Subject: moving target for our live-fire ranges

We train soldiers and police on live-fire ranges, and our shooters soon learn where a fixed target will appear. We need an armoured, radio-controlled robot on wheels that carries a clothed, life-size upper body. When the figure is hit, the robot stops and lets it fall, then stands it up again. We would take 60 a year.

Allow 6 kg for the figure with its clothes. The top of its head should be 1.55 to 1.95 m above the ground, and it must be down within 2 seconds. The robot must reach 10 km/h, climb 1 in 5 and turn on the spot on grass or concrete, with 80 mm of ground clearance. It has to pass a 1 m gate, sleeves included, and stand in a trailer bay 1 m long with the figure upright. The mass limit is 250 kg.

Expect 5.56 mm ball from 100 m and beyond, from any side. Shot-up armour must be replaceable piece by piece with hand tools. It works in rain, dust and full sun at up to 40 °C. No single electrical fault may keep it moving after a stop command, and we must be able to drag a dead one away by rope.

The electrics are to be 48 V and run for three hours at a mean 400 W. Our 48 V, 15 A chargers must charge it where it stands, and one person must be able to swap the batteries without tools. Please use the wheels that we stock: foam-filled 16 x 6.50-8, 400 mm across and 165 mm wide, with four M12 bolts on a 100 mm circle and a 60 mm pilot.

Our aim is a build cost of EUR 25,000. The maker is a general engineering firm that casts, moulds, forges, machines, prints, welds and forms sheet, either itself or through regular suppliers, who also do heat treatment, coating and electronics.

## Design

**What the range asks of the wheels**

I size the drive at the 250 kg limit, a weight of 2,450 N. On 1 in 5 the slope takes 481 N and rolling drag, at 5%, another 120 N. That is 150 N a wheel, or 30 Nm at 200 mm radius. Turning on the spot is harder. Steering all four wheels would allow it, but puts pivots and linkages outside the armour, so I drive the two sides at different speeds and let the tyres scrub. With a 500 mm wheelbase, a 656 mm track and a friction of 0.7, scrubbing resists with 0.7 x 2,450 x 0.25 = 429 Nm. Four wheels at 328 mm from the middle overcome it with 327 N each, or 65 Nm. A 560 mm wheelbase would already need 73 Nm.

I set 37 Nm continuous and 70 Nm peak per wheel. A 750 W motor at 3,200 rpm through 20:1 gives 160 rpm, or 12 km/h. Turns use the peak, so they must stay short.

**A skin that can be unscrewed**

The hull is 470 x 720 mm, with its floor at 105 mm and its deck at 440 mm. A welded box would be simple, but weld heat softens hard plate and one bad panel scraps the hull. I choose flat laser-cut plates of 450 HB wear steel, screwed with M10 to an aluminium frame of sawn 30 x 30 mm bars and 36 x 25 mm posts. No plate needs a bend or a forming tool, which suits the cost aim at 60 a year.

Hull and tower have about 1.75 m² of skin. At 6 mm it weighs 83 kg. At 10 mm it would add 55 kg, and my 200 kg budget would become 255 kg. So it is 6 mm, and the protection has to be proved by firing.

**Four motors in a narrow hull**

The inside is 458 mm wide and a gearmotor is 277 mm long, so two cannot face each other on an axle line. I also want that height for the batteries. Each motor therefore sits about 95 mm above its axle, with a 2:1 toothed belt after its 10:1 planetary gearbox. Left and right motors are shifted 42 mm in opposite directions. Their 80 mm bodies pass with 4 mm between them, and all four corners use the same pieces, which also serves cost.

At 70 Nm the belt pulls 70 / 0.056 = 1.25 kN, and it is rated at 2.1 kN. A jack screw tensions it until it pulls its shafts with 1.2 kN, before the motor plate is bolted tight.

Each stub axle is 42CrMo4 and runs in two 6206 bearings, 52 mm between middles, in a turned aluminium housing. A skid force of 430 N at the ground puts 86 Nm / 52 mm = 1.65 kN on each. The inner one is loaded most: the belt's 1.25 kN, 40 mm inboard of it, adds 1.25 x 92 / 52 = 2.2 kN, while the wheel load of 613 N relieves it slightly. That makes 3.9 kN at most, against a static rating of about 11 kN. At the hub's shoulder, 89 Nm on the 28 mm section, less its key seat, gives about 49 MPa before shock. That corner is drawn sharp, and needs a radius and a fatigue sum. A double-lip seal behind a skirt on the hub is meant to keep sand out.

**Dropping the figure**

The figure is a hollow HDPE torso and head on a pole. Rotational moulds are cheap enough for this volume. It stands in a tray that tips backward through 90 degrees about a pivot at 705 mm.

A linear actuator on a 100 mm lever would need a 141 mm stroke in about a second and, with the lever 45 degrees off at both ends, 1.4 kN for 100 Nm. Under the tray its rod would stand in the line of fire. I put a rotary drive inside an armoured tower at the deck's left edge, seen from the front, and cantilever the tray from it.

With its middle 432 mm from the pivot, 6 kg takes 25 Nm to hold flat. Reaching 90 degrees a second in 0.2 s adds about 13 Nm. A 300 W actuator with a 50:1 strain wave gear and the same 2:1 pulleys gives 56 Nm continuous and 100 Nm peak. Its 1 Nm brake slips at 100 Nm on the tray, below the 118 Nm that the belt bears. A lever on the shaft meets polyurethane buffers 66 mm off the pivot: with the figure flat, peak torque and its weight press with 125 Nm / 66 mm = 1.9 kN, against their 3 kN.

The tray is welded from structural steel, because its cheeks, end, rim and floor must act as one cantilever. Hard faces welded into it would soften, and one bad hit would scrap the whole tray. So four 6 mm wear plates are screwed on with M6: one on each cheek, one on the rim and one on the end's foot. They weigh 2.2 kg together, but lie so near the pivot that they add less than 0.5 Nm. Two shock sensors sit on a plate held between rubber buffers, so that they feel hits more than the road.

**Power, stop and wiring**

Two 750 Wh packs give 1,500 / 400 = 3.75 hours. They slide in from the front as drawers of sawn aluminium tube, plug in blind, and are held by captive knurled screws. A hard plate in each front laps its opening. The nylon covers are printed: at 120 a year a EUR 10,000 mould would add EUR 83 to each in the first year.

The stop chain has two channels. Each passes a contact of the button, the radio and a watchdog, and ends in one of two contactors in series and in a safety input of every driver. The brakes are spring-applied. A panel button would leave a 22 mm hole in the armour. This one has its own box on the tower's front wall, which backs it with hard plate and needs only 5.5 mm holes for lead and screws, narrower than the bullet. For towing, 24 V on a rear socket lifts the brakes of the wheels, and two eyes take the rope. Freed on 1 in 5, the robot runs off with up to 481 N, since hard ground drags little, so its 24 V lead, which isn't in the model yet, needs a button that lifts the brakes only while held.

A hard flap hangs over the main switch and the rear sockets, 30 mm off the plate. Its two pillars take the place of two of the plate's screws. With both hand screws slackened it swings aside round the upper one.

Each motor has one combined cable to its driver on a heat spreader on the floor. A sheet bridge keeps the front motors' cables off the drawers. The tower's leads drop through a grommet in the deck, and the hit leads run through the hollow pivot shaft. The electronics hang under the deck in a closed black box on rubber mounts.

**Building and opening it**

Floor, battery bay and power stage come first. Each side is then built on the bench with its axles, motors and tensioned belts, and brought to the floor. Front plate and deck follow, the deck already carrying tower, antennas and electronics box. The drivers go in through the open rear, and the rear plate closes the hull and serves as its hatch, with the flap over it. Tray and tray plates, wheels, batteries and figure come last.

**Against the brief**

- Figure: met; 6 kg allowed, head at 1,762 mm, within 1,550 to 1,950. Fall: about 1.2 s by calculation, or 1.8 of 2 s if the robot first brakes from 12 km/h at peak torque; to be tested. Raising: met, 38 of 56 Nm.
- Speed: met, 12 km/h against 10. Slope: met, 30 of 37 Nm. Turning: to be tested on concrete; rolling drag adds 6 Nm to the 65, which at 250 kg is slightly over the peak, while at 229 kg the sum is 65 Nm. If it fails the test, the drivers' 70 Nm limit must rise, once motors and belts are worked out for more.
- Clearance: met, 99 mm under the screw heads against 80.
- Gate: met, about 865 of 1,000 mm over left tyre and right sleeve. Trailer bay: met, 900 of 1,000 mm.
- Mass: budget 200 kg; my tally of pieces is nearer 229 kg, with the flap and the tray's plates. Both are under 250 kg; to be weighed.
- Rifle fire: to be tested. Wear steel has no ballistic certificate, and the tyres, the antennas and the stop button are exposed. So is the vent, whose 13 mm hole in the rear plate is wider than the bullet. The flap covers the switch and sockets against fire from behind, but a round from more than about 50 degrees to the side can still pass in behind it. The vent needs a hard baffle, and the flap side lips. If 6 mm fails, certified armour steel must replace it, as 10 mm would bring 284 kg.
- Replaceable armour: met, though a side plate means stripping its axles, the tower's inner wall its pivot, and the deck or floor plate all that it carries. The tray's plates come off singly. Its weldment stays bare at the clamp blocks and on the floor, which faces forward while the figure is down; a bad hit there still means a new weldment, until both get screwed-on hard covers.
- Rain and dust: to be tested. Opened joints need fresh sealant.
- Heat: to be tested. No air passes through the hull, so the robot slows down once the packs reach 50 °C. A heat balance in full sun must show whether it needs a sunshade.
- Single-fault stop: two channels, which share one radio, one watchdog relay and one safety relay; to be validated. Radio and safety relay are bought to Category 3 of ISO 13849-1, in which no single fault defeats the stop.
- Towing (once the 24 V lead is made, and with a source brought to the robot; 601 N on 1 in 5, against 2.3 kN an eye), 48 V supply, charging in place, tool-free battery change and stocked wheels: met. Three hours: met with new packs, 1,200 of 1,500 Wh; hot and aged ones are to be tested, and renewed below 80%.
- Cost: not costed; quotes must be added up against the EUR 25,000. Flat plates, shared drive pieces and few moulds serve it.

Three points remain. Belts are tensioned only at assembly, and at peak torque their slack run loses all or nearly all its tension, so they must be set tighter, within the gearboxes' 3 kN, and then tested for tooth jump. The sensors do not tell hit zones apart. The fallen figure reaches about 600 mm behind the rear tyres. It can strike anyone at the rear switch, so the stop button is on the tower's front wall, and must be pressed to lock the figure before they go there. People forget, so the flap still needs a switch that opens the stop chain.

design.py (build123d, millimetres) builds the pieces and their assembly, and ends with product, the parts list, where each made piece names the folder of its shop programs. Its other words: bodies: what moves as one, the first standing still; joins: how the copies of a body hold; joints: a tree, each at 0 in the pose drawn; stops: copies that meet at the end of a range; couples: gears, screws, belts and cables; rolls: how it runs on the floor; cables: drawn only; order: each copy with the way it comes from, and how far; show: about six seconds of the product at work; along: threaded on before the wire is fixed; yearly: how many are made in a year; spec: the ratings, loads, sizes and flows of such a product; drives: what moves each axis; tools: tool points with their payload. Part 1 of 4:

FILE: design.py
"""Armoured four-wheel target robot: a skid-steered hull, a tower, and a tray that tips the mannequin when it is hit."""

import math
from collections import namedtuple

from build123d import *


# ---------------------------------------------------------------- standard sizes
PITCH = {3: 0.5, 4: 0.7, 5: 0.8, 6: 1, 8: 1.25, 10: 1.5, 12: 1.75}
CLEAR = {3: 3.4, 4: 4.5, 5: 5.5, 6: 6.6, 8: 9, 10: 11, 12: 13}
SINK = {6: 13.5}  # countersink for ISO 10642
PILOT = 2.8  # for 3.5 tapping screws in plastics
LIMITER_D, LIMITER_L, LIMITER_FLANGE = 9, 4, 1  # steel sleeve that takes an M6 screw's preload in plastics
BEARING_BORE, BEARING_D, BEARING_W = 30, 62, 16  # ball bearing 6206, on k6 and in H7
CLIP_W, CLIP_GROOVE_D, CLIP_GROOVE_W = 2, 65, 2.15  # circlip DIN 472, 62
SEAL_W, TRACK_D = 7, 38  # shaft seals DIN 3760 and the track that they run on
KEY_W, KEY_H, KEY_L, KEY_SEAT, KEY_WAY = 8, 7, 22, 4, 3.3  # key DIN 6885 A
NUT_THREAD, NUT_PITCH, NUT_W = 25, 1.5, 9  # shaft locknut KMK 5
FIT = 0.03  # comes off a shaft in a sliding fit
CUT_FIT = 0.5  # is added to a laser-cut hole round a spigot
BOTH = (-1, 1)
FOOT = (Align.CENTER, Align.CENTER, Align.MIN)
X, Y, Z = Vector(1, 0, 0), Vector(0, 1, 0), Vector(0, 0, 1)

# ---------------------------------------------------------------- hull
HULL_W, HULL_L, FLOOR_Z, DECK_Z = 470, 720, 105, 440
ARMOUR, PLATE_GAP = 6, 0.5  # the plates are bedded on their bars in a sealant that stays soft
POST_D, POST_W = 36, 25  # the belts run between the side plate and the posts' inner faces
BELT_ROOM_W, BELT_ROOM = 60, 5  # a relief in the long bars, 6 clear of each belt
BAR, GASKET, GASKET_FREE = 30, 2, 2.5  # the deck's screws squeeze its gasket by a fifth
INNER_X, INNER_Y, INNER_Z = HULL_W / 2 - ARMOUR, HULL_L / 2 - ARMOUR, FLOOR_Z + ARMOUR
FRAME_X, FRAME_Y = INNER_X - BAR / 2, INNER_Y - BAR / 2
LOW_Z, TOP_Z = INNER_Z + BAR / 2, DECK_Z - ARMOUR - GASKET - BAR / 2
POST_Z, POST_L = LOW_Z + BAR / 2, TOP_Z - LOW_Z - BAR
AXLE_Y, AXLE_Z = 250, 200
BAY_HALF = INNER_Y - POST_W / 2 - AXLE_Y
POST_YS = [s * AXLE_Y + k * BAY_HALF for s in BOTH for k in BOTH]
END_SCREW_Z, POST_SCREW_ZS, BAR_SCREW_Y = 280, (178, 365), 258
LID_SCREW_YS, LID_SCREW_X = (-304, -158, 0, 158, 304), 181
END_SCREWS = [(x, z) for x in (-FRAME_X, 0, FRAME_X) for z in (LOW_Z, END_SCREW_Z, TOP_Z) if x or z != END_SCREW_Z]
TOW_EYES = [(s * FRAME_X, LOW_Z) for s in BOTH]  # they are the rear plate's two lowest corner screws
FLAP_PILLARS = [(FRAME_X, z) for z in (END_SCREW_Z, TOP_Z)]  # they take the place of two more
SIDE_SCREWS = [(y, z) for y in POST_YS for z in POST_SCREW_ZS] + [(s * BAR_SCREW_Y, z) for s in BOTH for z in (LOW_Z, TOP_Z)]
END_BAR_SCREWS = [(s * LID_SCREW_X, k * FRAME_Y) for s in BOTH for k in BOTH]
LONG_BAR_SCREWS = [(s * FRAME_X, y) for s in BOTH for y in LID_SCREW_YS]
DECK_SCREWS = END_BAR_SCREWS + [p for p in LONG_BAR_SCREWS if p != (-FRAME_X, 0)]  # the tower stands on that one

# ---------------------------------------------------------------- wheels: z runs outward from the side plate's face
TYRE_R, TYRE_W, TYRE_MID = 200, 165, 93  # turf tyre 16 x 6.50-8
TREAD_BLOCKS, TREAD_DEPTH, TREAD_GROOVE, TREAD_SAG, TREAD_STAGGER = 48, 6, 5, 3, 2.5
TREAD = [(TYRE_R, 0), (197, 27), (190, 54), (181, 72), (167, 80)]  # radius and place across
TREAD_RIBS = (-54, -27, 0, 27, 54)
RIM_R, RIM_LIP_R, RIM_WELL_R, RIM_HALF, RIM_BEAD, RIM_T = 101.5, 118, 80, 68.5, 9, 3
HUB_CIRCLE, WHEEL_PILOT, DISC_T = 100, 60, 4  # trailer hub 4 x 100
SPIGOT_D, LIP_D = 72, 54
HOUSING_SPIGOT, HOUSING_FLANGE_D, HOUSING_FLANGE_T, HOUSING_D, HOUSING_CIRCLE = 5.5, 124, 20, 76, 95
ORING_D, ORING_CORD, ORING_GROOVE_W, ORING_GROOVE_H = 110, 2, 2.8, 1.5  # outside the flange's screws
INNER_BEARING, SPACER_L = 6, 36
OUTER_BEARING = INNER_BEARING + BEARING_W + SPACER_L
CLIP_Z = OUTER_BEARING + BEARING_W
SEAL_Z, HOUSING_L, HUB_Z = CLIP_Z + 4, CLIP_Z + 12, CLIP_Z + 14
SEAT_D, SEAT_L, RELIEF_D, RELIEF_W, THREAD_L = 28, 29.5, 22.6, 3, 11  # keyed shaft end
HUB_D, HUB_T, HUB_BOSS_D, HUB_PILOT_L, SKIRT_L, SKIRT_T = 130, 12, 46, 6, 12, 3

# ---------------------------------------------------------------- belt drives
BELT_PITCH, BELT_W, BELT_BACK, BELT_LINE = 8, 20, 2.6, 0.686  # toothed belt HTD 8M
SMALL_TEETH, LARGE_TEETH, TEETH_W, BETWEEN_FLANGES = 22, 44, 28, 22
GROOVES = {SMALL_TEETH: (3.3, 2.68, 11, 0.9), LARGE_TEETH: (3.6, 2.63, 7, 1)}  # ISO 13050 H8M: depth, root radius, flank angle, tip radius
WHEEL_BELT, TILT_BELT, MOTOR_OFFSET = 480, 640, 42
MOTOR_PLATE_T, MOTOR_SLOT, MOTOR_PLATE_RIM, WHEEL_BOLT_Y, TOWER_BOLT_Y = 12, 8, 12, 44, 32
MOTOR_FACE = -ARMOUR - POST_D - MOTOR_PLATE_T
GEARBOX_D, GEARBOX_PILOT, GEARBOX_CIRCLE, GEARBOX_COLLAR = 80, 50, 70, 4
OUTPUT_D, OUTPUT_L, OUTPUT_KEY, OUTPUT_KEY_WAY = 20, 36, 6, 2.8
WHEEL_MOTOR_L, MOTOR_TAIL, TILT_MOTOR_D, TILT_MOTOR_L = 265, 12, 94, 104
PINION_L, PINION_HUB_D, FLANGE_D, CAP_D, CAP_T = 38, 43, 60, 28, 4  # stock pulley 22-8M-20
BELT_Z = MOTOR_FACE + GEARBOX_COLLAR + PINION_L - TEETH_W  # the pulleys' inboard edge
PULLEY_L, PULLEY_HUB_D, PULLEY_STEP, RECESS_D = INNER_BEARING - BELT_Z, 46, 3.5, 48
RECESS = PULLEY_L - SEAT_L
# Jack screws move each motor plate in its slots until the belt pulls 1.2 kN (tilt: 1.8 kN); then the plate is bolted tight.
JACK_H, JACK_SCREW_L, WHEEL_JACK_Z, TILT_JACK_Z, TILT_JACK_Y = 25, 50, 380, 590, 70


def tip_radius(teeth):
    return teeth * BELT_PITCH / (2 * math.pi) - BELT_LINE


def centre_distance(belt):
    """Between the two pulleys, for a belt of that pitch length."""
    free = belt - (LARGE_TEETH + SMALL_TEETH) * BELT_PITCH / 2
    step = (LARGE_TEETH - SMALL_TEETH) * BELT_PITCH / math.pi
    return (free + math.sqrt(free**2 - 2 * step**2)) / 4


MOTOR_RISE = math.sqrt(centre_distance(WHEEL_BELT) ** 2 - MOTOR_OFFSET**2)
MOTOR_Z = AXLE_Z + MOTOR_RISE

# ---------------------------------------------------------------- tower and pivot
TOWER_X, TOWER_W, TOWER_D, TOWER_TOP = -140, 170, 236, 800
TOWER_FRAME_T, TOWER_RIB_XS, TOWER_WINDOW_R = 25, (-30, 16), 9
TOWER_HALF_X, TOWER_HALF_Y = TOWER_W / 2 - ARMOUR, TOWER_D / 2 - ARMOUR
TOWER_LINE_X, TOWER_LINE_Y = TOWER_HALF_X - POST_W / 2, TOWER_HALF_Y - POST_W / 2
HEAD_Z = TOWER_TOP - ARMOUR - TOWER_FRAME_T
TOWER_POST_Z = DECK_Z + TOWER_FRAME_T
TOWER_LOW, TOWER_MID, TOWER_HIGH = DECK_Z + TOWER_FRAME_T / 2, 616, HEAD_Z + TOWER_FRAME_T / 2
TOWER_FRAME_SCREW_Y, TOWER_POST_SCREW_ZS = 57, (502, 702)
TOWER_END_SCREWS = [(s * TOWER_LINE_X, z) for s in BOTH for z in (TOWER_LOW, TOWER_MID, TOWER_HIGH)]
TOWER_SIDE_SCREWS = [(s * TOWER_FRAME_SCREW_Y, z) for s in BOTH for z in (TOWER_LOW, TOWER_HIGH)] + [(s * TOWER_LINE_Y, z) for s in BOTH for z in TOWER_POST_SCREW_ZS]
TOWER_CAP_SCREWS = [(s * TOWER_LINE_X, 0) for s in BOTH] + [(0, s * TOWER_LINE_Y) for s in BOTH]
TOWER_FOOT_SCREWS = [(s * 35, k * TOWER_LINE_Y) for s in BOTH for k in BOTH]
PAD, PAD_WASHER_D, PAD_WASHER_T = 64, 50, 4
PIVOT_Z, TILT = 705, 90
TILT_MOTOR_Z = PIVOT_Z - centre_distance(TILT_BELT)
PIVOT_FLANGE_D, PIVOT_FLANGE_T, PIVOT_CIRCLE, PIVOT_SPIGOT_D = 104, 24, 84, 64
PIVOT_HOUSING_D, PIVOT_HOUSING_L, PIVOT_BEARING, PIVOT_SEAL_D, PIVOT_LIP_D = 84, 76, 2, 52, 49  # both bearings sit in one bore
# Along the pivot, z runs toward the tray from the inner face of the tower's inner wall.
NEAR_BEARING = -PIVOT_BEARING - BEARING_W
FAR_BEARING = NEAR_BEARING - SPACER_L - BEARING_W
ENCODER_W, ENCODER_D, ENCODER_T, ENCODER_CIRCLE = 10, 58, 7, 73
LEVER_T, LEVER_HUB_R, LEVER_REACH, LEVER_HEEL, LEVER_TIP = 20, 26, 78, 26, 12
PULLEY_SEAT = PULLEY_L - 2 * TOWER_HALF_X - ARMOUR - BELT_Z - TEETH_W  # where the large pulley's hub meets the lever
LEVER_Z = PULLEY_SEAT + LEVER_T
LEVER_BOSS = FAR_BEARING - ENCODER_W - LEVER_Z
BUFFER_D, BUFFER_L, SEAT_BUFFER_L, BUFFER_STUD, BUFFER_SQUEEZE = 20, 20, 15, 6, 1
STOP_Y, SWITCH_Y, SWITCH_HOLES, SWITCH_GAP, SWITCH_W, SWITCH_L = 66, 40, 20, 2, 12, 32
LEVER_FLANK = HEAD_Z - BUFFER_L - PIVOT_Z
SHAFT_FLANGE_Z, SHAFT_FLANGE_D, SHAFT_FLANGE_T, SHAFT_CIRCLE, SHAFT_PILOT_L = 12, 80, 10, 64, 5
SHAFT_FACE = SHAFT_FLANGE_Z + SHAFT_FLANGE_T
SHAFT_BORE, LEAD_HOLE, DOWEL_D = 14, 8, 6
LEAD_Z = LEVER_Z - LEVER_T / 2
STOP_X = TOWER_HALF_X + LEAD_Z
SWITCH_X = STOP_X + LEVER_T / 2 + SWITCH_GAP + SWITCH_W / 2  # beside the lever, which passes them however hard it meets its buffer
KEY_ANGLE = 90 + TILT / 2  # the lever's middle line is upright at half tilt

# ---------------------------------------------------------------- tray and mannequin
TRAY_X = TOWER_X + TOWER_HALF_X + SHAFT_FACE
TRAY_L, TRAY_D, TRAY_Z, TRAY_TOP, TRAY_T, TRAY_FLOOR_T = 340, 220, 691, 735, ARMOUR, 6
GUSSET_L, GUSSET_H, HUMP_R = 110, 78, 44
TRAY_MID, TRAY_INNER = TRAY_X + TRAY_L / 2, TRAY_D / 2 - TRAY_T
TRAY_FLOOR_L = TRAY_L - 2 * TRAY_T
CLAMP_X, CLAMP_Y, SEAT_X, SEAT_Y = 151, 91, 138, 82  # rubber buffers above and below the torso plate
BLOCK_W, BLOCK_T, BLOCK_H, TOE_T = 22, 14, 42, 8
BLOCK_Y = TRAY_D / 2 + BLOCK_T / 2
TORSO_PLATE_Z, TORSO_PLATE_T = TRAY_Z + TRAY_FLOOR_T + SEAT_BUFFER_L - BUFFER_SQUEEZE, 6
TORSO_PLATE_L, TORSO_PLATE_D, EAR_W = 316, 200, 26
TORSO_Z = TORSO_PLATE_Z + TORSO_PLATE_T
TOE_Z = TORSO_Z + BUFFER_L - BUFFER_SQUEEZE
CUP_D, CUP_H, CUP_FLOOR, CUP_Y = 38, 37, 3, 56
CUP_BORE = CUP_D - 2 * ARMOUR
CUP_X = TRAY_X + TRAY_L + 2 + CUP_D / 2
NOTCH_Z, ACCESS_D = 698, 7
HIT_D, HIT_H, HIT_LEAD_Z, HIT_LEAD_X = 20, 28, 10, CUP_X - 32  # each lead leaves its cup inboard and drops through the torso plate behind the cheek
TORSO_X, TORSO_Y, SKIN, SKIN_R = 142, -20, 4, 7
NECK_R, NECK_ROOT, NECK_TOP = 53, 720, 782
TORSO_SCREWS = [(s * 85, y) for s in BOTH for y in (-35, 70)]
RIVET_NUT_D, RIVET_NUT_HEAD, RIVET_NUT_L = 7, 9, 14
POLE_D, POLE_WALL, POLE_L, POLE_HOLE = 40, 3.7, 870, 40.5  # polyethylene pipe 40 SDR 11
POLE_FOOT_D, POLE_FOOT_T, POLE_SPIGOT_L, POLE_FOOT_HOLE = 49, 8, 70, 50
PIN_D, POLE_PIN_Z, HEAD_PIN_D, HEAD_PIN_Z = 8, 55, 12, 20
CLOTH, COLLAR_Z, COLLAR_SLOPE, CUFF_SLOPE = 2, 850, 22, 0.2
# height, half width, depth in front and behind, fullness, cleft between the thighs; cut off at 0
TORSO = [(-60, 120, 64, 92, 2.5, 14), (0, 142, 72, 108, 2.5, 14), (30, 153, 76, 117, 2.5, 11), (80, 164, 78, 126, 2.5, 2), (160, 158, 80, 122, 2.5, 0), (270, 148, 80, 108, 2.4, 0), (390, 152, 92, 106, 2.4, 0),
         (510, 163, 108, 110, 2.5, 0), (610, 184, 110, 112, 2.5, 0), (675, 202, 92, 102, 2.4, 0), (712, 188, 72, 88, 2.3, 0), (740, 132, 60, 72, 2.1, 0), (762, 72, 47, 52, 2, 0), (772, 42, 38, 40, 2, 0)]
# the same, with the height of the ears
HEAD = [(-50, 52, 52, 52, 2, 0), (10, 52, 52, 52, 2, 0), (28, 52, 58, 52, 2, 0), (45, 54, 84, 52, 2, 0), (65, 61, 110, 53, 2.1, 0), (100, 69, 124, 55, 2.2, 0), (125, 73, 129, 58, 2.2, 4),
        (155, 75, 131, 62, 2.2, 10), (185, 76, 131, 65, 2.2, 0), (214, 72, 124, 61, 2.1, 0), (240, 57, 98, 46, 2.1, 0), (257, 33, 58, 26, 2, 0), (263, 11, 19, 9, 2, 0)]
# the inside of the shirt, with the depth of its folds
SHIRT = [(64, 174, 88, 132, 2.6, 1), (160, 166, 88, 127, 2.5, 3), (270, 160, 92, 116, 2.5, 6), (390, 159, 100, 113, 2.5, 8), (510, 166, 111, 113, 2.5, 7), (610, 184, 110, 112, 2.5, 4),
         (675, 202, 92, 102, 2.4, 1), (712, 188, 75, 88, 2.3, 0), (741, 132, 78, 74, 2.1, 0), (768, 82, 86, 64, 2, 0), (800, 76, 92, 60, 2, 0), (885, 79, 104, 62, 2, 0)]
# height, how far out and ahead, half width, half thickness, turn, folds
SLEEVE = [(160, 250, 116, 66, 20, 42, 2), (280, 240, 98, 70, 25, 42, 7), (390, 226, 76, 76, 36, 42, 8), (515, 204, 42, 76, 54, 42, 7), (600, 187, 20, 68, 58, 42, 4), (660, 174, 6, 56, 56, 42, 0), (695, 146, 0, 36, 40, 42, 0)]
CUFF = [(136, 252, 119, 72, 26, 42, 2), (190, 247, 111, 72, 26, 42, 2)]
POCKET = [(470, 222, 63, 70, 42, 42, 8), (540, 210, 44, 68, 50, 42, 6), (610, 194, 27, 60, 51, 42, 3)]
ZIP_W, ZIP_T, ZIP_FROM, ZIP_TO = 9, 3, 575, 808
ZIP_ENDS = [(592, 18, 22, 4), (788, 12, 24, 7)]  # the tack at its foot and its slider: height, width, length and how far they stand out
SEAM_W, SEAM_T, HEM_H, NECK_SEAM_Z, NECK_SEAM_SLOPE, SIDE_SEAM_Y, ARMPIT_Z = 5, 1.5, 22, 768, 10, -12, 330
RAGLAN_X, RAGLAN_Z, RAGLAN_LEAN, RAGLAN_L = 150, 500, 9, 290  # the sleeves' seams rise from under the arms toward the collar

# ---------------------------------------------------------------- battery drawers: z runs outward from the front plate's face
DRAWER_X, DRAWER_Z = 101, 203
FRONT_W, FRONT_H, FRONT_T = 182, 76, 20
NOSE = [(FRONT_T, 172, 64, -5), (49, 167, 59, -6.5), (51, 164, 54, -8), (60, 161, 47, -11)]  # distance, width, height, drop
OPENING_W, OPENING_H, OPENING_DROP = 154, 62, 1
COLLAR_T, SHELL = LIMITER_L, 2.5
SHIELD_W, SHIELD_H = FRONT_W - 2 * SHELL - 0.6, FRONT_H - 2 * SHELL - 0.6  # hard plate inside the front, which laps the opening all round
SHIELD_SCREWS, COVER_SCREWS = [(s * 25, 0) for s in BOTH], [(s * 62, k * 7) for s in BOTH for k in BOTH]
FOAM_W, FOAM_H, FOAM_STRIP, FOAM_T, FOAM_GROOVE = 173, 73, 4, 3, 2  # the drawer's gasket, squeezed by a third
CASE_W, CASE_H, CASE_WALL, CASE_L = 150, 50, 2, 420
PLUG_L, PACK_L, PACK_PLAY, CASE_SCREW_X, BACK_T = 22, 345, 0.3, 50, 4
LEAD_ROOM = CASE_L - PLUG_L - PACK_PLAY - PACK_L  # between the pack and the drawer's back
CASE_SCREWS = [(s * CASE_SCREW_X, k, z) for z in (-PLUG_L / 2, PLUG_L / 2 - CASE_L) for s in BOTH for k in BOTH]
CONNECTOR_W, CONNECTOR_H, CONNECTOR_HOLES, SOCKET_WALL = 30, 14, 52, 3
KEEPER_W, KEEPER_T, KEEPER_R, KEEPER_HOLES, KEEPER_REACH, KEEPER_SLOT, LOCK_Z = 44, 5, 6, 24, 30, 2, 18
KEEPER_Y = -CASE_H / 2 - 1.2 - KEEPER_T
LOCK_FLANGE, LOCK_LIP = 3, 1
RAIL_W, RAIL_L, RAIL_LEDGE, RAIL_LIP, RAIL_PLAY, RAIL_LEAD = 20, 396, 10, 15, 0.4, 3
RAIL_Y, RAIL_SCREW_YS, RAIL_END_ZS = -120, (-170, 0, 170), (40,)
RAIL_SEAT = DRAWER_Z - CASE_H / 2 - INNER_Z
RAILS = [(s * DRAWER_X + k * (CASE_W / 2 + RAIL_PLAY), k) for s in BOTH for k in BOTH]
RAIL_SCREWS = [(x, RAIL_Y + y) for x, _ in RAILS for y in RAIL_SCREW_YS]
BULKHEAD_Y, BULKHEAD_W, BULKHEAD_Z, BULKHEAD_T = RAIL_Y + RAIL_L / 2, 384, 136, 4
HOLD_Z, HOLD_REACH = DRAWER_Z + CASE_H / 2 + 0.6, 24  # under the bulkhead's flange
BRIDGE_X, BRIDGE_Z, BRIDGE_W, BRIDGE_T, BRIDGE_SCREW_Z, BRIDGE_END_Z = RAILS[-1][0] + RAIL_W / 2, DRAWER_Z + CASE_H / 2 + 4, 30, 2, 156, 144
DUCT_X, TIE_D = 122, 5  # where the front motors' cables cross the bridge
TIE_HOLES = [(s * DUCT_X + k * 8, 0) for s in BOTH for k in BOTH]
BULKHEAD_SCREWS = [(x, INNER_Z + z) for x, _ in RAILS for z in RAIL_END_ZS]

# ---------------------------------------------------------------- fittings outside
HOOD_Z, HOOD_W, HOOD_H, HOOD_BASE, HOOD_SIDE, HOOD_CROWN, HOOD_BROW = 369, 112, 66, 12, 24, 29, 10
WINDOW_W, WINDOW_H, PANE_LAP, PANE_T = 92, 33, 3, 2
HOOD_EAR_X, HOOD_EAR_Z, HOOD_EAR_D, HOOD_EAR_T = 38, 414, 14, LIMITER_L
HOOD_SCREWS = [(s * HOOD_EAR_X, HOOD_EAR_Z) for s in BOTH]
SENSOR_SCREWS = [(s * 30, -26) for s in BOTH]
BAFFLE_W, BAFFLE_ZS = 200, (342, 428)  # hard plate behind the sensor's window
BAFFLE_SCREWS = [(s * (DRAWER_X - KEEPER_HOLES / 2), TOP_Z) for s in BOTH]
MOUNT_X, MOUNT_Y, MOUNT_BASE, MOUNT_TOP, MOUNT_D, MOUNT_H, MOUNT_STEP = 168, 262, 56, 94, 60, 39, 7
ANTENNA_X, ANTENNA_D, ANTENNA_H, ANTENNA_STUD = 64, 36, 78, 8
PORT_D, PORT_Z, PORT_DEPTH = 10, 22, 5  # the recessed breather on each antenna's inboard side
MOUNT_SCREWS, MOUNT_LEAD = [(12, s * 19) for s in BOTH], 17
INSERT_HOLE, INSERT_L = {6: 8, 8: 9.6}, 12.7  # for heat-set inserts with knurls of 8.7 and 10.1
ANTENNA_LEADS = [(s * (MOUNT_X + MOUNT_LEAD), MOUNT_Y) for s in BOTH]
WHIP_X, WHIP_Y, WHIP_Z, WHIP_L = -233, 133, 799, 84
BRACKET_T, BRACKET_XS, BRACKET_LEG, BRACKET_REACH = 2, (-244, -192), 32, 26
FEED_X, FEED_Y, FEED_H, FEED_REACH = -190, 220, 13, 27
# The falling mannequin can strike whoever stands at the rear plate, so the stop button is at the front and is pressed first.
STOP_BUTTON = (0, 620)  # on the tower's front wall
STOP_BOX_W, STOP_BOX_H, STOP_SCREWS, STOP_LEAD = 68, 50, 50, (-7, 594)  # the lead passes between the stop lever and the tilt motor
STOP_SCREW_PLACES = [(STOP_BUTTON[0] + s * STOP_SCREWS / 2, STOP_BUTTON[1]) for s in BOTH]
FLAP_X, FLAP_W, FLAP_ZS, FLAP_GAP, FLAP_SCREW_L = 164, 132, (168, 434), 30, 20  # over the switch and sockets of the rear plate
MAIN_SWITCH, CHARGE_SOCKET, TOW_SOCKET, VENT = (150, 212), (150, 285), (150, 335), (-120, 368)  # on the rear plate, seen from behind
PANEL_HOLE, SWITCH_HOLE, SWITCH_SCREWS = 22.5, 27, 42

# ---------------------------------------------------------------- power stage on the floor
SPREADER_W, SPREADER_YS, SPREADER_T = 388, (108, 320), 8
SPREADER_Z = INNER_Z + SPREADER_T
SPREADER_SCREWS = [(-178, 150), (-105, 222), (10, 300), (178, 124)]
DRIVER_XS, DRIVER_Y, DRIVER_SIZE = (-70, -30, 10, 50, 90), 207, (34, 126, 76)  # their sockets face the rear plate, which is the service hatch
CHOPPER_AT, CHOPPER_SIZE = (152, 231), (64, 170, 56)
BUS_AT, BUS_SIZE = (0, 128), (300, 24, 28)
CONTACTOR_ATS, CONTACTOR_SIZE = [(-116, 272), (-136, 186)], (44, 44, 46)
FUSE_AT, FUSE_SIZE = (-170, 262), (28, 76, 24)
EAR_REACH, EAR_T, SOCKET_RISE = 7, 3, 6


def ear_holes(size):
    """Where the two screws of a bought unit stand: at the ends of its longer side."""
    return [(s * (size[0] / 2 + EAR_REACH), 0) if size[0] > size[1] else (0, s * (size[1] / 2 + EAR_REACH)) for s in BOTH]


def module_holes(size):
    """The same for a unit that is screwed down from underneath."""
    return [(s * (size[0] / 2 - 10), 0) if size[0] > size[1] else (0, s * (size[1] / 2 - 10)) for s in BOTH]


POWER_UNITS = [(at, CONTACTOR_SIZE) for at in CONTACTOR_ATS] + [(BUS_AT, BUS_SIZE), (FUSE_AT, FUSE_SIZE)]
UNIT_SCREWS = [(x + u, y + v) for (x, y), size in POWER_UNITS for u, v in ear_holes(size)]
DRIVER_SCREWS = [(x + u, y + v) for (x, y), size in [((x, DRIVER_Y), DRIVER_SIZE) for x in DRIVER_XS] + [(CHOPPER_AT, CHOPPER_SIZE)] for u, v in module_holes(size)]

# ---------------------------------------------------------------- electronics box under the deck
BOX_X, HANGER_X, HANGER_Y = -25, 111, 180
HANGERS = [(s * HANGER_X, k * HANGER_Y) for s in BOTH for k in BOTH]
HANGER_D, HANGER_H = 40, 30
BOX_Z, BOX_L, BOX_W, BOX_H, BOX_T, BOX_CORNER, TAB_W, LID_SKIRT = 308, 290, 270, 72, 2, 6, 44, 20
TAB_Z, LID_TOP, LID_W = DECK_Z - ARMOUR - HANGER_H - BOX_Z, BOX_H + BOX_T, BOX_W - 2 * BOX_T - 1
LID_SCREWS = [(s, k * 100, BOX_H - 12) for s in BOTH for k in BOTH]
# Every lead from outside ends in a keyed plug on the closed box: its wall (front -1, rear 1) and its place along it
BOX_SOCKETS = {"hit": (-1, -80), "stop": (-1, -56), "limit 2": (-1, -32), "encoder": (-1, -8), "inertial": (-1, 16), "limit 1": (-1, 40),
               "supply": (1, -124), "coils": (1, -98), "chain": (1, 102), "obstacle": (1, 126)}
COAX_SOCKETS = {"whip": (1, -66), "left antenna": (1, -46), "right antenna": (1, -26)}
BOX_SOCKET_Z, BOX_SOCKET_D, COAX_D, SMA_PITCH, SOCKET_REACH = 52, 12, 6.35, 25.4 / 36, 12
WALL_HOLES = [(k, x, d) for sockets, d in ((BOX_SOCKETS, 12.2), (COAX_SOCKETS, 6.5)) for k, x in sockets.values()]
GROMMET_HOLE, GROMMET_WALL = 36, 3
TOWER_HOLE = (-135, 62)
STANDOFF_H, STANDOFF_D, CLINCH_D, BOARD_T, BOARD_INSET = 8, 4.2, 5.4, 1.6, 4
CONTROLLER_AT, CONTROLLER_SIZE = (-84, -68), (100, 100)
POWER_AT, POWER_SIZE = (56, -66), (160, 110)
COMPUTER_AT, COMPUTER_SIZE = (98, 55), (76, 110, 30)
RELAY_AT, RELAY_SIZE = (0, 55), (100, 114, 22.5)
RECEIVER_AT, RADIO_AT, MODULE_SIZE = (-98, 80), (-98, 22), (70, 44, 18)
CONTROLLER_PLUGS = {"hit": (-45, 28), "limit 2": (-30, -22), "encoder": (-13, -22), "inertial": (5, -22), "limit 1": (22, -22), "computer": (16, 44), "can": (32, 44), "power": (44, 4)}
POWER_PLUGS = {"supply": (62, 47), "chain": (46, 47), "coils": (30, 47), "computer": (15, 47), "relay": (-6, 47), "radio": (-32, 47), "stop": (-52, 47), "controller": (-74, 24)}
IMU_X, IMU_Y, IMU_BOLTS = -20.5, -159, 69
IMU_BLOCK, IMU_SIZE = (100, 30, 15), (30, 24, 12)


def board_holes(size):
    return [(s * (size[0] / 2 - BOARD_INSET), k * (size[1] / 2 - BOARD_INSET)) for s in BOTH for k in BOTH]


STANDOFFS = [(x + u, y + v) for (x, y), size in ((CONTROLLER_AT, CONTROLLER_SIZE), (POWER_AT, POWER_SIZE)) for u, v in board_holes(size)]
MODULES = [(COMPUTER_AT, COMPUTER_SIZE), (RECEIVER_AT, MODULE_SIZE), (RADIO_AT, MODULE_SIZE), (RELAY_AT, RELAY_SIZE)]
MODULE_SCREWS = [(x + u, y + v) for (x, y), size in MODULES for u, v in module_holes(size)]


# ================================================================ features that many pieces share
Bore = namedtuple("Bore", "at along d depth tapped blind sink", defaults=(False, False, 0))


def ring_of(count, circle, start=0):
    return [(circle / 2 * math.cos(a), circle / 2 * math.sin(a)) for a in (math.radians(start + 360 * k / count) for k in range(count))]


def drill(bores):
    """Cuts a table of holes. A blind thread has four pitches of core hole under it."""
    for bore in bores:
        with Locations(Plane(bore.at, z_dir=-bore.along)):
            if bore.sink:
                CounterSinkHole(bore.d / 2, bore.sink / 2, bore.depth, 90)
            else:
                Hole(bore.d / 2, bore.depth)
            if bore.tapped and bore.blind:
                Hole((bore.d - PITCH[bore.d]) / 2, bore.depth + 4 * PITCH[bore.d])


def holes(d, places):
    with Locations(*places):
        Circle(d / 2, mode=Mode.SUBTRACT)


def half_section(outside, inside=None):
    """The sketch of a round piece, from (diameter, z) along its outside and its bore, both with z rising."""
    inside = inside or [(0, outside[0][1]), (0, outside[-1][1])]
    with BuildSketch(Plane.XZ) as section:
        with BuildLine():
            Polyline(*[(d / 2, z) for d, z in outside + inside[::-1]], close=True)
        make_face()
    return section.sketch


def tube_section(outer, bore, start, end):
    return half_section([(outer, start), (outer, end)], [(bore, start), (bore, end)])


def folded(path, thickness, radius):
    """The section of a bent strip, from the corners of its middle line."""
    with BuildSketch() as section:
        with BuildLine():
            FilletPolyline(*path, radius=radius + thickness / 2)
        trace(line_width=thickness)
    return section.sketch


def keyway(bore, width, depth):
    with Locations((bore / 2 + depth, 0, 0)):
        Box(bore / 2, width, 200, align=(Align.MAX, Align.CENTER, Align.CENTER), mode=Mode.SUBTRACT)


def key_outline(d, z):
    """A key's outline on the floor of its seat, on the +x side of a shaft."""
    with BuildSketch(Plane((d / 2 - KEY_SEAT, 0, z), x_dir=Z, z_dir=X)) as outline:
        SlotOverall(KEY_L, KEY_W)
    return outline.sketch


def block(size, at=(0, 0, 0), mode=Mode.ADD):
    with Locations(at):
        Box(*size, align=FOOT, mode=mode)


def peg(d, height, at=(0, 0, 0), along=Z, mode=Mode.ADD):
    with Locations(Plane(at, z_dir=along)):
        Cylinder(d / 2, height, align=FOOT, mode=mode)


# ================================================================ hull plates: heights are counted from the ground
def make_front_plate():
    with BuildPart() as plate:
        with BuildSketch():
            with Locations((0, (FLOOR_Z + DECK_Z) / 2)):
                RectangleRounded(HULL_W, DECK_Z - FLOOR_Z, 2)
            holes(CLEAR[10], END_SCREWS)
            holes(CLEAR[6], HOOD_SCREWS)
            holes(CLEAR[4], [(x, HOOD_Z + z) for x, z in SENSOR_SCREWS])
            with Locations([(s * DRAWER_X, DRAWER_Z - OPENING_DROP) for s in BOTH]):
                RectangleRounded(OPENING_W, OPENING_H, 3, mode=Mode.SUBTRACT)
            with Locations((0, HOOD_Z)):
                RectangleRounded(WINDOW_W - PANE_LAP, WINDOW_H - PANE_LAP, 3, mode=Mode.SUBTRACT)
        extrude(amount=ARMOUR)
    return plate.part


def make_window_baffle():
    """Hangs from the upper front bar, and stops what comes through the sensor's window."""
    with BuildPart() as baffle:
        with BuildSketch():
            with Locations((0, sum(BAFFLE_ZS) / 2)):
                RectangleRounded(BAFFLE_W, BAFFLE_ZS[1] - BAFFLE_ZS[0], 6)
            holes(CLEAR[6], BAFFLE_SCREWS)
        extrude(amount=ARMOUR)
    return baffle.part


def make_rear_plate():
    with BuildPart() as plate:
        with BuildSketch():
            with Locations((0, (FLOOR_Z + DECK_Z) / 2)):
                RectangleRounded(HULL_W, DECK_Z - FLOOR_Z, 2)
            holes(CLEAR[10], END_SCREWS)
            holes(PANEL_HOLE, [CHARGE_SOCKET, TOW_SOCKET])
            holes(CLEAR[12], [VENT])
            holes(SWITCH_HOLE, [MAIN_SWITCH])
            holes(CLEAR[5], [(MAIN_SWITCH[0] + s * SWITCH_SCREWS / 2, MAIN_SWITCH[1]) for s in BOTH])
        extrude(amount=ARMOUR)
    return plate.part


HOUSING_SCREWS = ring_of(6, HOUSING_CIRCLE)


def make_rear_flap():
    """Covers the main switch and the sockets. With its hand screws slackened it swings inward round the upper one."""
    with BuildPart() as flap:
        with BuildSketch():
            with Locations((FLAP_X, sum(FLAP_ZS) / 2)):
                RectangleRounded(FLAP_W, FLAP_ZS[1] - FLAP_ZS[0], 8)
            holes(CLEAR[10], FLAP_PILLARS[1:])
            with Locations((FLAP_PILLARS[0][0] + 20, FLAP_PILLARS[0][1])):
                SlotCenterToCenter(40, CLEAR[12], mode=Mode.SUBTRACT)  # open toward the wheel
        extrude(amount=ARMOUR)
    return flap.part


def make_side_plate():
    with BuildPart() as plate:
        with BuildSketch():
            with Locations((0, (FLOOR_Z + DECK_Z) / 2)):
                Rectangle(2 * INNER_Y, DECK_Z - FLOOR_Z)
            holes(CLEAR[10], SIDE_SCREWS)
            with Locations([(s * AXLE_Y, AXLE_Z) for s in BOTH]):
                Circle((SPIGOT_D + CUT_FIT) / 2, mode=Mode.SUBTRACT)
                holes(CLEAR[6], HOUSING_SCREWS)
        extrude(amount=ARMOUR)
    return plate.part


def make_floor_plate():
    with BuildPart() as plate:
        with BuildSketch():
            RectangleRounded(2 * (INNER_X - PLATE_GAP), 2 * (INNER_Y - PLATE_GAP), 2)
            holes(CLEAR[10], END_BAR_SCREWS + LONG_BAR_SCREWS)
            holes(CLEAR[6], RAIL_SCREWS + SPREADER_SCREWS + DRIVER_SCREWS)
        extrude(amount=ARMOUR)
    return plate.part


DECK_BORES = [Bore((x, y, ARMOUR), -Z, 6, ARMOUR, True) for x, y in [(FEED_X, FEED_Y), *ANTENNA_LEADS]]
IMU_SCREWS = [(IMU_X + s * IMU_BOLTS / 2, IMU_Y) for s in BOTH]


def make_deck_plate():
    with BuildPart() as plate:
        with BuildSketch():
            RectangleRounded(2 * (INNER_X - PLATE_GAP), 2 * (INNER_Y - PLATE_GAP), 2)
            holes(CLEAR[10], DECK_SCREWS + IMU_SCREWS)
            holes(CLEAR[10], [(BOX_X + x, y) for x, y in HANGERS] + [(TOWER_X + x, y) for x, y in TOWER_FOOT_SCREWS])
            holes(GROMMET_HOLE, [TOWER_HOLE])
            holes(CLEAR[6], [(s * (MOUNT_X + x), MOUNT_Y + y) for s in BOTH for x, y in MOUNT_SCREWS])
        extrude(amount=ARMOUR)
        drill(DECK_BORES)
    return plate.part


def make_deck_gasket():
    with BuildPart() as gasket:
        with BuildSketch():
            RectangleRounded(2 * (INNER_X - PLATE_GAP), 2 * (INNER_Y - PLATE_GAP), 2)
            RectangleRounded(2 * (INNER_X - BAR), 2 * (INNER_Y - BAR), 3, mode=Mode.SUBTRACT)
            holes(CLEAR[10], DECK_SCREWS)
        extrude(amount=GASKET_FREE)
    return gasket.part


# ================================================================ hull frame
LONG_BAR_BORES = [
    *[Bore((0, y, BAR / 2), -Z, 10, BAR, True) for y in LID_SCREW_YS],
    *[Bore((BAR / 2, s * BAR_SCREW_Y, 0), -X, 10, BAR, True) for s in BOTH],
    *[Bore((0, s * INNER_Y, 0), -s * Y, 10, 22, True, True) for s in BOTH],
]
END_BAR_L = 2 * FRAME_X - BAR
END_BAR_BORES = [
    Bore((0, -BAR / 2, 0), Y, 10, BAR, True),
    *[Bore((s * LID_SCREW_X, 0, BAR / 2), -Z, 10, BAR, True) for s in BOTH],
    *[Bore((s * HOOD_EAR_X, -BAR / 2, HOOD_EAR_Z - TOP_Z), Y, 6, 18, True, True) for s in BOTH],
    *[Bore((s * DRAWER_X + k * KEEPER_HOLES / 2, BAR / 2, 0), -Y, 6, 16, True, True) for s in BOTH for k in BOTH],
]
POST_BORES = [
    *[Bore((POST_D / 2, 0, z - POST_Z), -X, 10, POST_D, True) for z in POST_SCREW_ZS],
    *[Bore((POST_D / 2, 0, z - POST_Z), -X, 8, POST_D, True) for z in (*(round(MOTOR_Z) + s * WHEEL_BOLT_Y for s in BOTH), WHEEL_JACK_Z)],
    Bore(((POST_D - BAR) / 2, POST_W / 2, END_SCREW_Z - POST_Z), -Y, 10, POST_W, True),
]


def make_long_bar():
    with BuildPart() as bar:
        Box(BAR, 2 * INNER_Y, BAR)
        for s in BOTH:
            block((BAR, BELT_ROOM_W, BELT_ROOM), (0, s * AXLE_Y, BAR / 2 - BELT_ROOM), Mode.SUBTRACT)
        drill(LONG_BAR_BORES)
    return bar.part


def make_end_bar():
    with BuildPart() as bar:
        Box(END_BAR_L, BAR, BAR)
        drill(END_BAR_BORES)
    return bar.part


def make_post():
    with BuildPart() as post:
        Box(POST_D, POST_W, POST_L, align=FOOT)
        drill(POST_BORES)
    return post.part


# ================================================================ axle cartridge
HOUSING_OUTSIDE = [(SPIGOT_D - 2, -HOUSING_SPIGOT), (SPIGOT_D, 1 - HOUSING_SPIGOT), (SPIGOT_D, 0), (HOUSING_FLANGE_D, 0), (HOUSING_FLANGE_D, HOUSING_FLANGE_T - 1), (HOUSING_FLANGE_D - 2, HOUSING_FLANGE_T),
                   (HOUSING_D + 6, HOUSING_FLANGE_T), (HOUSING_D, HOUSING_FLANGE_T + 3), (HOUSING_D, HOUSING_L - 1), (HOUSING_D - 2, HOUSING_L)]
HOUSING_INSIDE = [(LIP_D, -HOUSING_SPIGOT), (LIP_D, INNER_BEARING), (BEARING_D, INNER_BEARING), (BEARING_D, HOUSING_L - 1), (BEARING_D + 1.2, HOUSING_L)]
HOUSING_BORES = [Bore((x, y, 0), Z, 6, 12, True, True) for x, y in HOUSING_SCREWS]


def make_axle_housing():
    with BuildPart() as housing:
        revolve(half_section(HOUSING_OUTSIDE, HOUSING_INSIDE), Axis.Z)
        peg(CLIP_GROOVE_D, CLIP_GROOVE_W, (0, 0, CLIP_Z), mode=Mode.SUBTRACT)
        revolve(tube_section(ORING_D + ORING_CORD + ORING_GROOVE_W, ORING_D + ORING_CORD - ORING_GROOVE_W, 0, ORING_GROOVE_H), Axis.Z, mode=Mode.SUBTRACT)
        drill(HOUSING_BORES)
    return housing.part


def shaft_end(start, way):
    """A keyed seat and a locknut's thread, from where the hub begins toward the shaft's tip."""
    seat, tip = SEAT_L - RELIEF_W, SEAT_L + THREAD_L
    steps = [(SEAT_D - FIT, -0.5), (SEAT_D - FIT, seat - 0.5), (SEAT_D - FIT - 1, seat), (NUT_THREAD, seat), (NUT_THREAD, tip - 1.2), (NUT_THREAD - 2.4, tip)]
    return [(d, start + way * z) for d, z in steps]


def relief(start, way):
    """The groove at the end of that thread, from its lower z."""
    return min(start + way * SEAT_L, start + way * (SEAT_L - RELIEF_W))


def key_place(start, way):
    return start + way * (SEAT_L - RELIEF_W - 1) / 2


AXLE_ENDS = [(INNER_BEARING, -1), (HUB_Z, 1)]
AXLE_OUTSIDE = [*shaft_end(*AXLE_ENDS[0])[::-1], (BEARING_BORE, INNER_BEARING + 2.5), (BEARING_BORE, CLIP_Z), (TRACK_D, CLIP_Z),
                (TRACK_D, HUB_Z - 1.5), (TRACK_D - 1, HUB_Z), (SEAT_D - FIT, HUB_Z), *shaft_end(*AXLE_ENDS[1])[1:]]


def make_stub_axle():
    with BuildPart() as axle:
        revolve(half_section(AXLE_OUTSIDE), Axis.Z)
        for end in AXLE_ENDS:
            revolve(tube_section(SEAT_D, RELIEF_D, relief(*end), relief(*end) + RELIEF_W), Axis.Z, mode=Mode.SUBTRACT)
            extrude(key_outline(SEAT_D, key_place(*end)), amount=KEY_H, mode=Mode.SUBTRACT)
    return axle.part


SPACER_BORE = BEARING_BORE + 0.2
SPACER_OUTSIDE = [(TRACK_D - 1, 0), (TRACK_D, 0.5), (TRACK_D, SPACER_L - 0.5), (TRACK_D - 1, SPACER_L)]
SPACER_INSIDE = [(SPACER_BORE + 1, 0), (SPACER_BORE, 0.5), (SPACER_BORE, SPACER_L - 0.5), (SPACER_BORE + 1, SPACER_L)]


def make_bearing_spacer():
    with BuildPart() as spacer:
        revolve(half_section(SPACER_OUTSIDE, SPACER_INSIDE), Axis.Z)
    return spacer.part


OUTER_SPACER_D = BEARING_D - 0.2
OUTER_SPACER_OUTSIDE = [(OUTER_SPACER_D - 1, 0), (OUTER_SPACER_D, 0.5), (OUTER_SPACER_D, SPACER_L - 0.5), (OUTER_SPACER_D - 1, SPACER_L)]
OUTER_SPACER_INSIDE = [(LIP_D + 1, 0), (LIP_D, 0.5), (LIP_D, SPACER_L - 0.5), (LIP_D + 1, SPACER_L)]


def make_outer_spacer():
    with BuildPart() as spacer:
        revolve(half_section(OUTER_SPACER_OUTSIDE, OUTER_SPACER_INSIDE), Axis.Z)
    return spacer.part


SKIRT_BORE = HOUSING_D + 2
SKIRT_D = SKIRT_BORE + 2 * SKIRT_T
HUB_OUTSIDE = [(SKIRT_D - 1, -SKIRT_L), (SKIRT_D, 0.5 - SKIRT_L), (SKIRT_D, 0), (HUB_D - 2, 0), (HUB_D, 1), (HUB_D, HUB_T - 1), (HUB_D - 2, HUB_T), (WHEEL_PILOT - 0.1, HUB_T),
               (WHEEL_PILOT - 0.1, HUB_T + HUB_PILOT_L - 1), (WHEEL_PILOT - 2.1, HUB_T + HUB_PILOT_L), (HUB_BOSS_D, HUB_T + HUB_PILOT_L), (HUB_BOSS_D, SEAT_L - 1), (HUB_BOSS_D - 2, SEAT_L)]
HUB_INSIDE = [(SKIRT_BORE + 1, -SKIRT_L), (SKIRT_BORE, 0.5 - SKIRT_L), (SKIRT_BORE, 0), (SEAT_D + 1.6, 0), (SEAT_D, 0.8), (SEAT_D, SEAT_L)]
HUB_BOLTS = ring_of(4, HUB_CIRCLE, 45)
HUB_BORES = [Bore((x, y, HUB_T), -Z, 12, HUB_T, True) for x, y in HUB_BOLTS]


def make_wheel_hub():
    with BuildPart() as hub:
        revolve(half_section(HUB_OUTSIDE, HUB_INSIDE), Axis.Z)
        keyway(SEAT_D, KEY_W, KEY_WAY)
        drill(HUB_BORES)
    return hub.part


# ================================================================ belt drives
def pulley_teeth(teeth):
    """The section of a pulley: round-bottomed grooves with flared flanks, and rounded tips."""
    depth, root, flank, tip = GROOVES[teeth]
    radius, flare = tip_radius(teeth), math.radians(flank)
    middle = radius - depth + root
    with BuildSketch() as groove:
        with BuildLine():
            low, high = ([(middle - root * math.sin(flare) + run * math.cos(flare), s * (root * math.cos(flare) + run * math.sin(flare))) for s in BOTH] for run in (0, depth))
            ThreePointArc(low[0], (middle - root, 0), low[1])
            Polyline(low[1], high[1], high[0], low[0])
        make_face()
    with BuildSketch() as section:
        Circle(radius)
        with PolarLocations(0, teeth):
            add(groove.sketch, mode=Mode.SUBTRACT)
        fillet(section.vertices().filter_by(lambda v: math.hypot(v.X, v.Y) > radius - 0.01), tip)
    return section.sketch


LARGE_D, SMALL_D = 2 * tip_radius(LARGE_TEETH), 2 * tip_radius(SMALL_TEETH)
PULLEY_OUTSIDE = [(LARGE_D - 1, 0), (LARGE_D, 0.5), (LARGE_D, TEETH_W - 0.5), (LARGE_D - 1, TEETH_W), (PULLEY_HUB_D, TEETH_W), (PULLEY_HUB_D, PULLEY_L - PULLEY_STEP - 1),
                  (PULLEY_HUB_D - 2, PULLEY_L - PULLEY_STEP), (TRACK_D, PULLEY_L - PULLEY_STEP), (TRACK_D, PULLEY_L)]
PULLEY_INSIDE = [(RECESS_D + 1, 0), (RECESS_D, 0.5), (RECESS_D, RECESS), (SEAT_D, RECESS), (SEAT_D, PULLEY_L - 0.6), (SEAT_D + 1.2, PULLEY_L)]


def make_large_pulley():
    """Its hub is part of the clamped stack on the shaft."""
    with BuildPart() as pulley:
        extrude(pulley_teeth(LARGE_TEETH), amount=PULLEY_L)
        blank = [PULLEY_OUTSIDE[0], (LARGE_D + 1, 1), (LARGE_D + 1, TEETH_W - 1), *PULLEY_OUTSIDE[3:]]
        revolve(half_section(blank, PULLEY_INSIDE), Axis.Z, mode=Mode.INTERSECT)
        keyway(SEAT_D, KEY_W, KEY_WAY)
    return pulley.part


CAP_OUTSIDE = [(CAP_D, 0), (CAP_D, CAP_T - 0.5), (CAP_D - 1, CAP_T)]


def make_pulley_cap():
    """Clamps the small pulley on the gearbox's shaft."""
    with BuildPart() as cap:
        revolve(half_section(CAP_OUTSIDE), Axis.Z)
        drill([Bore((0, 0, CAP_T), -Z, CLEAR[6], CAP_T, sink=SINK[6])])
    return cap.part


GEARBOX_SCREWS = ring_of(4, GEARBOX_CIRCLE, 45)
MOTOR_PLATE_BORES = [Bore((x, y, MOTOR_PLATE_T), -Z, CLEAR[6], MOTOR_PLATE_T, sink=SINK[6]) for x, y in GEARBOX_SCREWS]
WHEEL_PLATE_BOLTS = [(s * BAY_HALF - MOTOR_OFFSET, k * WHEEL_BOLT_Y) for s in BOTH for k in BOTH]
TOWER_PLATE_BOLTS = [(s * TOWER_LINE_Y, k * TOWER_BOLT_Y) for s in BOTH for k in BOTH]
WHEEL_PLATE_TOP, TILT_PLATE_TOP = (y + MOTOR_PLATE_RIM + MOTOR_SLOT / 2 for y in (WHEEL_BOLT_Y, TOWER_BOLT_Y))
JACK_THREAD = Bore((0, WHEEL_PLATE_TOP, MOTOR_PLATE_T / 2), -Y, 6, 20, True, True)


def motor_plate(bolts, top, bores):
    """Bridges two posts; it slides in its slots to tension the belt."""
    with BuildPart() as plate:
        with BuildSketch():
            left, right = bolts[0][0], bolts[-1][0]
            with Locations(((left + right) / 2, 0)):
                RectangleRounded(right - left + 2 * MOTOR_PLATE_RIM, 2 * top, 6)
            holes(GEARBOX_PILOT + CUT_FIT, [(0, 0)])
            with Locations(bolts):
                SlotCenterToCenter(MOTOR_SLOT, CLEAR[8], rotation=90, mode=Mode.SUBTRACT)
        extrude(amount=MOTOR_PLATE_T)
        drill(bores)
    return plate.part


def make_wheel_motor_plate():
    return motor_plate(WHEEL_PLATE_BOLTS, WHEEL_PLATE_TOP, [*MOTOR_PLATE_BORES, JACK_THREAD])


def make_tilt_motor_plate():
    return motor_plate(TOWER_PLATE_BOLTS, TILT_PLATE_TOP, MOTOR_PLATE_BORES)


def jack_bolts(half):
    return [Bore((s * half, 0, MOTOR_PLATE_T), -Z, CLEAR[8], MOTOR_PLATE_T) for s in BOTH]


WHEEL_JACK_BORES = [*jack_bolts(BAY_HALF), Bore((MOTOR_OFFSET, JACK_H / 2, MOTOR_PLATE_T / 2), -Y, CLEAR[6], JACK_H)]
TILT_JACK_BORES = [*jack_bolts(TOWER_LINE_Y), *(Bore((s * TILT_JACK_Y, JACK_H / 2, MOTOR_PLATE_T / 2), -Y, 6, JACK_H, True) for s in BOTH)]


def jack_bar(half, bores):
    with BuildPart() as bar:
        Box(2 * (half + MOTOR_PLATE_RIM), JACK_H, MOTOR_PLATE_T, align=FOOT)
        drill(bores)
    return bar.part

def make_wheel_jack_bar():
    """Bridges the posts above the motor plate; one screw draws the plate up."""
    return jack_bar(BAY_HALF, WHEEL_JACK_BORES)


def make_tilt_jack_bar():
    """The same in the tower, where two screws beside the belt press the plate down."""
    return jack_bar(TOWER_LINE_Y, TILT_JACK_BORES)


# ================================================================ tower
def make_tower_end_wall():
    with BuildPart() as wall:
        with BuildSketch():
            with Locations((0, (DECK_Z + TOWER_TOP) / 2)):
                RectangleRounded(TOWER_W, TOWER_TOP - DECK_Z, 2)
            holes(CLEAR[10], TOWER_END_SCREWS)
        extrude(amount=ARMOUR)
    return wall.part


def make_tower_front_wall():
    """Backs the stop button's box; the holes for its lead and screws are narrower than a bullet."""
    with BuildPart() as wall:
        add(make_tower_end_wall())
        for at in [STOP_LEAD, *STOP_SCREW_PLACES]:
            peg(CLEAR[5], ARMOUR, at, mode=Mode.SUBTRACT)
    return wall.part


def make_tower_outer_wall():
    with BuildPart() as wall:
        with BuildSketch():
            with Locations((0, (DECK_Z + TOWER_TOP) / 2)):
                Rectangle(2 * TOWER_HALF_Y, TOWER_TOP - DECK_Z)
            holes(CLEAR[10], TOWER_SIDE_SCREWS)
        extrude(amount=ARMOUR)
    return wall.part


PIVOT_SCREWS = ring_of(6, PIVOT_CIRCLE)


def make_tower_inner_wall():
    with BuildPart() as wall:
        add(make_tower_outer_wall())
        with BuildSketch():
            with Locations((0, PIVOT_Z)):
                Circle((PIVOT_SPIGOT_D + CUT_FIT) / 2)
                with Locations(PIVOT_SCREWS):
                    Circle(CLEAR[6] / 2)
        extrude(amount=ARMOUR, mode=Mode.SUBTRACT)
    return wall.part


def make_tower_cap():
    with BuildPart() as cap:
        with BuildSketch():
            RectangleRounded(2 * (TOWER_HALF_X - PLATE_GAP), 2 * (TOWER_HALF_Y - PLATE_GAP), 2)
            holes(CLEAR[10], TOWER_CAP_SCREWS + [(0, 0)])
        extrude(amount=ARMOUR)
    return cap.part


def make_top_pad():
    """The seat for an eye that lifts deck and tower off the hull; in service a washer and a screw blank it."""
    with BuildPart() as pad:
        with BuildSketch():
            RectangleRounded(PAD, PAD, 8)
            holes(CLEAR[10], [(0, 0)])
        extrude(amount=ARMOUR)
    return pad.part


FRAME_WINDOW_X, FRAME_WINDOW_Y = TOWER_HALF_X - BAR, TOWER_HALF_Y - POST_W
FOOT_WINDOWS = [(0, 2 * FRAME_WINDOW_X)]  # middle and width
HEAD_WINDOWS = [((a + b) / 2, b - a) for a, b in ((-FRAME_WINDOW_X, TOWER_RIB_XS[0]), (TOWER_RIB_XS[1], FRAME_WINDOW_X))]  # the narrow one is the driver's way to the jack screws
FRAME_EDGE_BORES = [
    *[Bore((s * TOWER_HALF_X, k * TOWER_FRAME_SCREW_Y, TOWER_FRAME_T / 2), -s * X, 10, BAR, True) for s in BOTH for k in BOTH],
    *[Bore((s * TOWER_LINE_X, k * TOWER_HALF_Y, TOWER_FRAME_T / 2), -k * Y, 10, 22, True, True) for s in BOTH for k in BOTH],
]
SWITCH_SCREW_PLACES = [(SWITCH_X, s * SWITCH_Y + k * SWITCH_HOLES / 2) for s in BOTH for k in BOTH]
FOOT_BORES = [Bore((x, y, 0), Z, 10, TOWER_FRAME_T, True) for x, y in TOWER_FOOT_SCREWS]
HEAD_BORES = [
    *[Bore((x, y, 0), Z, 10, TOWER_FRAME_T, True) for x, y in TOWER_CAP_SCREWS + [(0, 0)]],
    *[Bore((STOP_X, s * STOP_Y, 0), Z, 6, 10, True, True) for s in BOTH],
    *[Bore((x, y, 0), Z, 3, 9, True, True) for x, y in SWITCH_SCREW_PLACES],
]


def tower_frame(windows, bores):
    with BuildPart() as frame:
        with BuildSketch():
            Rectangle(2 * TOWER_HALF_X, 2 * TOWER_HALF_Y)
            for x, width in windows:
                with Locations((x, 0)):
                    RectangleRounded(width, 2 * FRAME_WINDOW_Y, TOWER_WINDOW_R, mode=Mode.SUBTRACT)
        extrude(amount=TOWER_FRAME_T)
        drill(bores + FRAME_EDGE_BORES)
    return frame.part


def make_tower_foot():
    return tower_frame(FOOT_WINDOWS, FOOT_BORES)


def make_tower_head():
    return tower_frame(HEAD_WINDOWS, HEAD_BORES)


TOWER_POST_L = HEAD_Z - TOWER_POST_Z - 1  # it stands on the foot, and slides in under the head
TOWER_POST_BORES = [
    *[Bore((POST_D / 2, 0, z - TOWER_POST_Z), -X, 10, POST_D, True) for z in TOWER_POST_SCREW_ZS],
    *[Bore((POST_D / 2, 0, z - TOWER_POST_Z), -X, 8, POST_D, True) for z in (*(round(TILT_MOTOR_Z) + s * TOWER_BOLT_Y for s in BOTH), TILT_JACK_Z)],
    Bore(((POST_D - POST_W) / 2, POST_W / 2, TOWER_MID - TOWER_POST_Z), -Y, 10, POST_W, True),
]


def make_tower_post():
    with BuildPart() as post:
        Box(POST_D, POST_W, TOWER_POST_L, align=FOOT)
        drill(TOWER_POST_BORES)
    return post.part


# ================================================================ pivot
PIVOT_CLIP = -FAR_BEARING
ENCODER_SCREWS = ring_of(2, ENCODER_CIRCLE, 90)
PIVOT_HOUSING_OUTSIDE = [(PIVOT_SPIGOT_D - 2, -SEAL_W), (PIVOT_SPIGOT_D, 1 - SEAL_W), (PIVOT_SPIGOT_D, 0), (PIVOT_FLANGE_D, 0), (PIVOT_FLANGE_D, PIVOT_FLANGE_T - 1), (PIVOT_FLANGE_D - 2, PIVOT_FLANGE_T),
                         (PIVOT_HOUSING_D + 6, PIVOT_FLANGE_T), (PIVOT_HOUSING_D, PIVOT_FLANGE_T + 3), (PIVOT_HOUSING_D, PIVOT_HOUSING_L - 1), (PIVOT_HOUSING_D - 2, PIVOT_HOUSING_L)]
PIVOT_HOUSING_INSIDE = [(PIVOT_SEAL_D + 1.2, -SEAL_W), (PIVOT_SEAL_D, 1 - SEAL_W), (PIVOT_SEAL_D, 0), (PIVOT_LIP_D, 0), (PIVOT_LIP_D, PIVOT_BEARING), (BEARING_D, PIVOT_BEARING),
                        (BEARING_D, PIVOT_HOUSING_L - 1), (BEARING_D + 1.2, PIVOT_HOUSING_L)]
PIVOT_FLANGE_BORES = [Bore((x, y, 0), Z, 6, 16, True, True) for x, y in PIVOT_SCREWS]
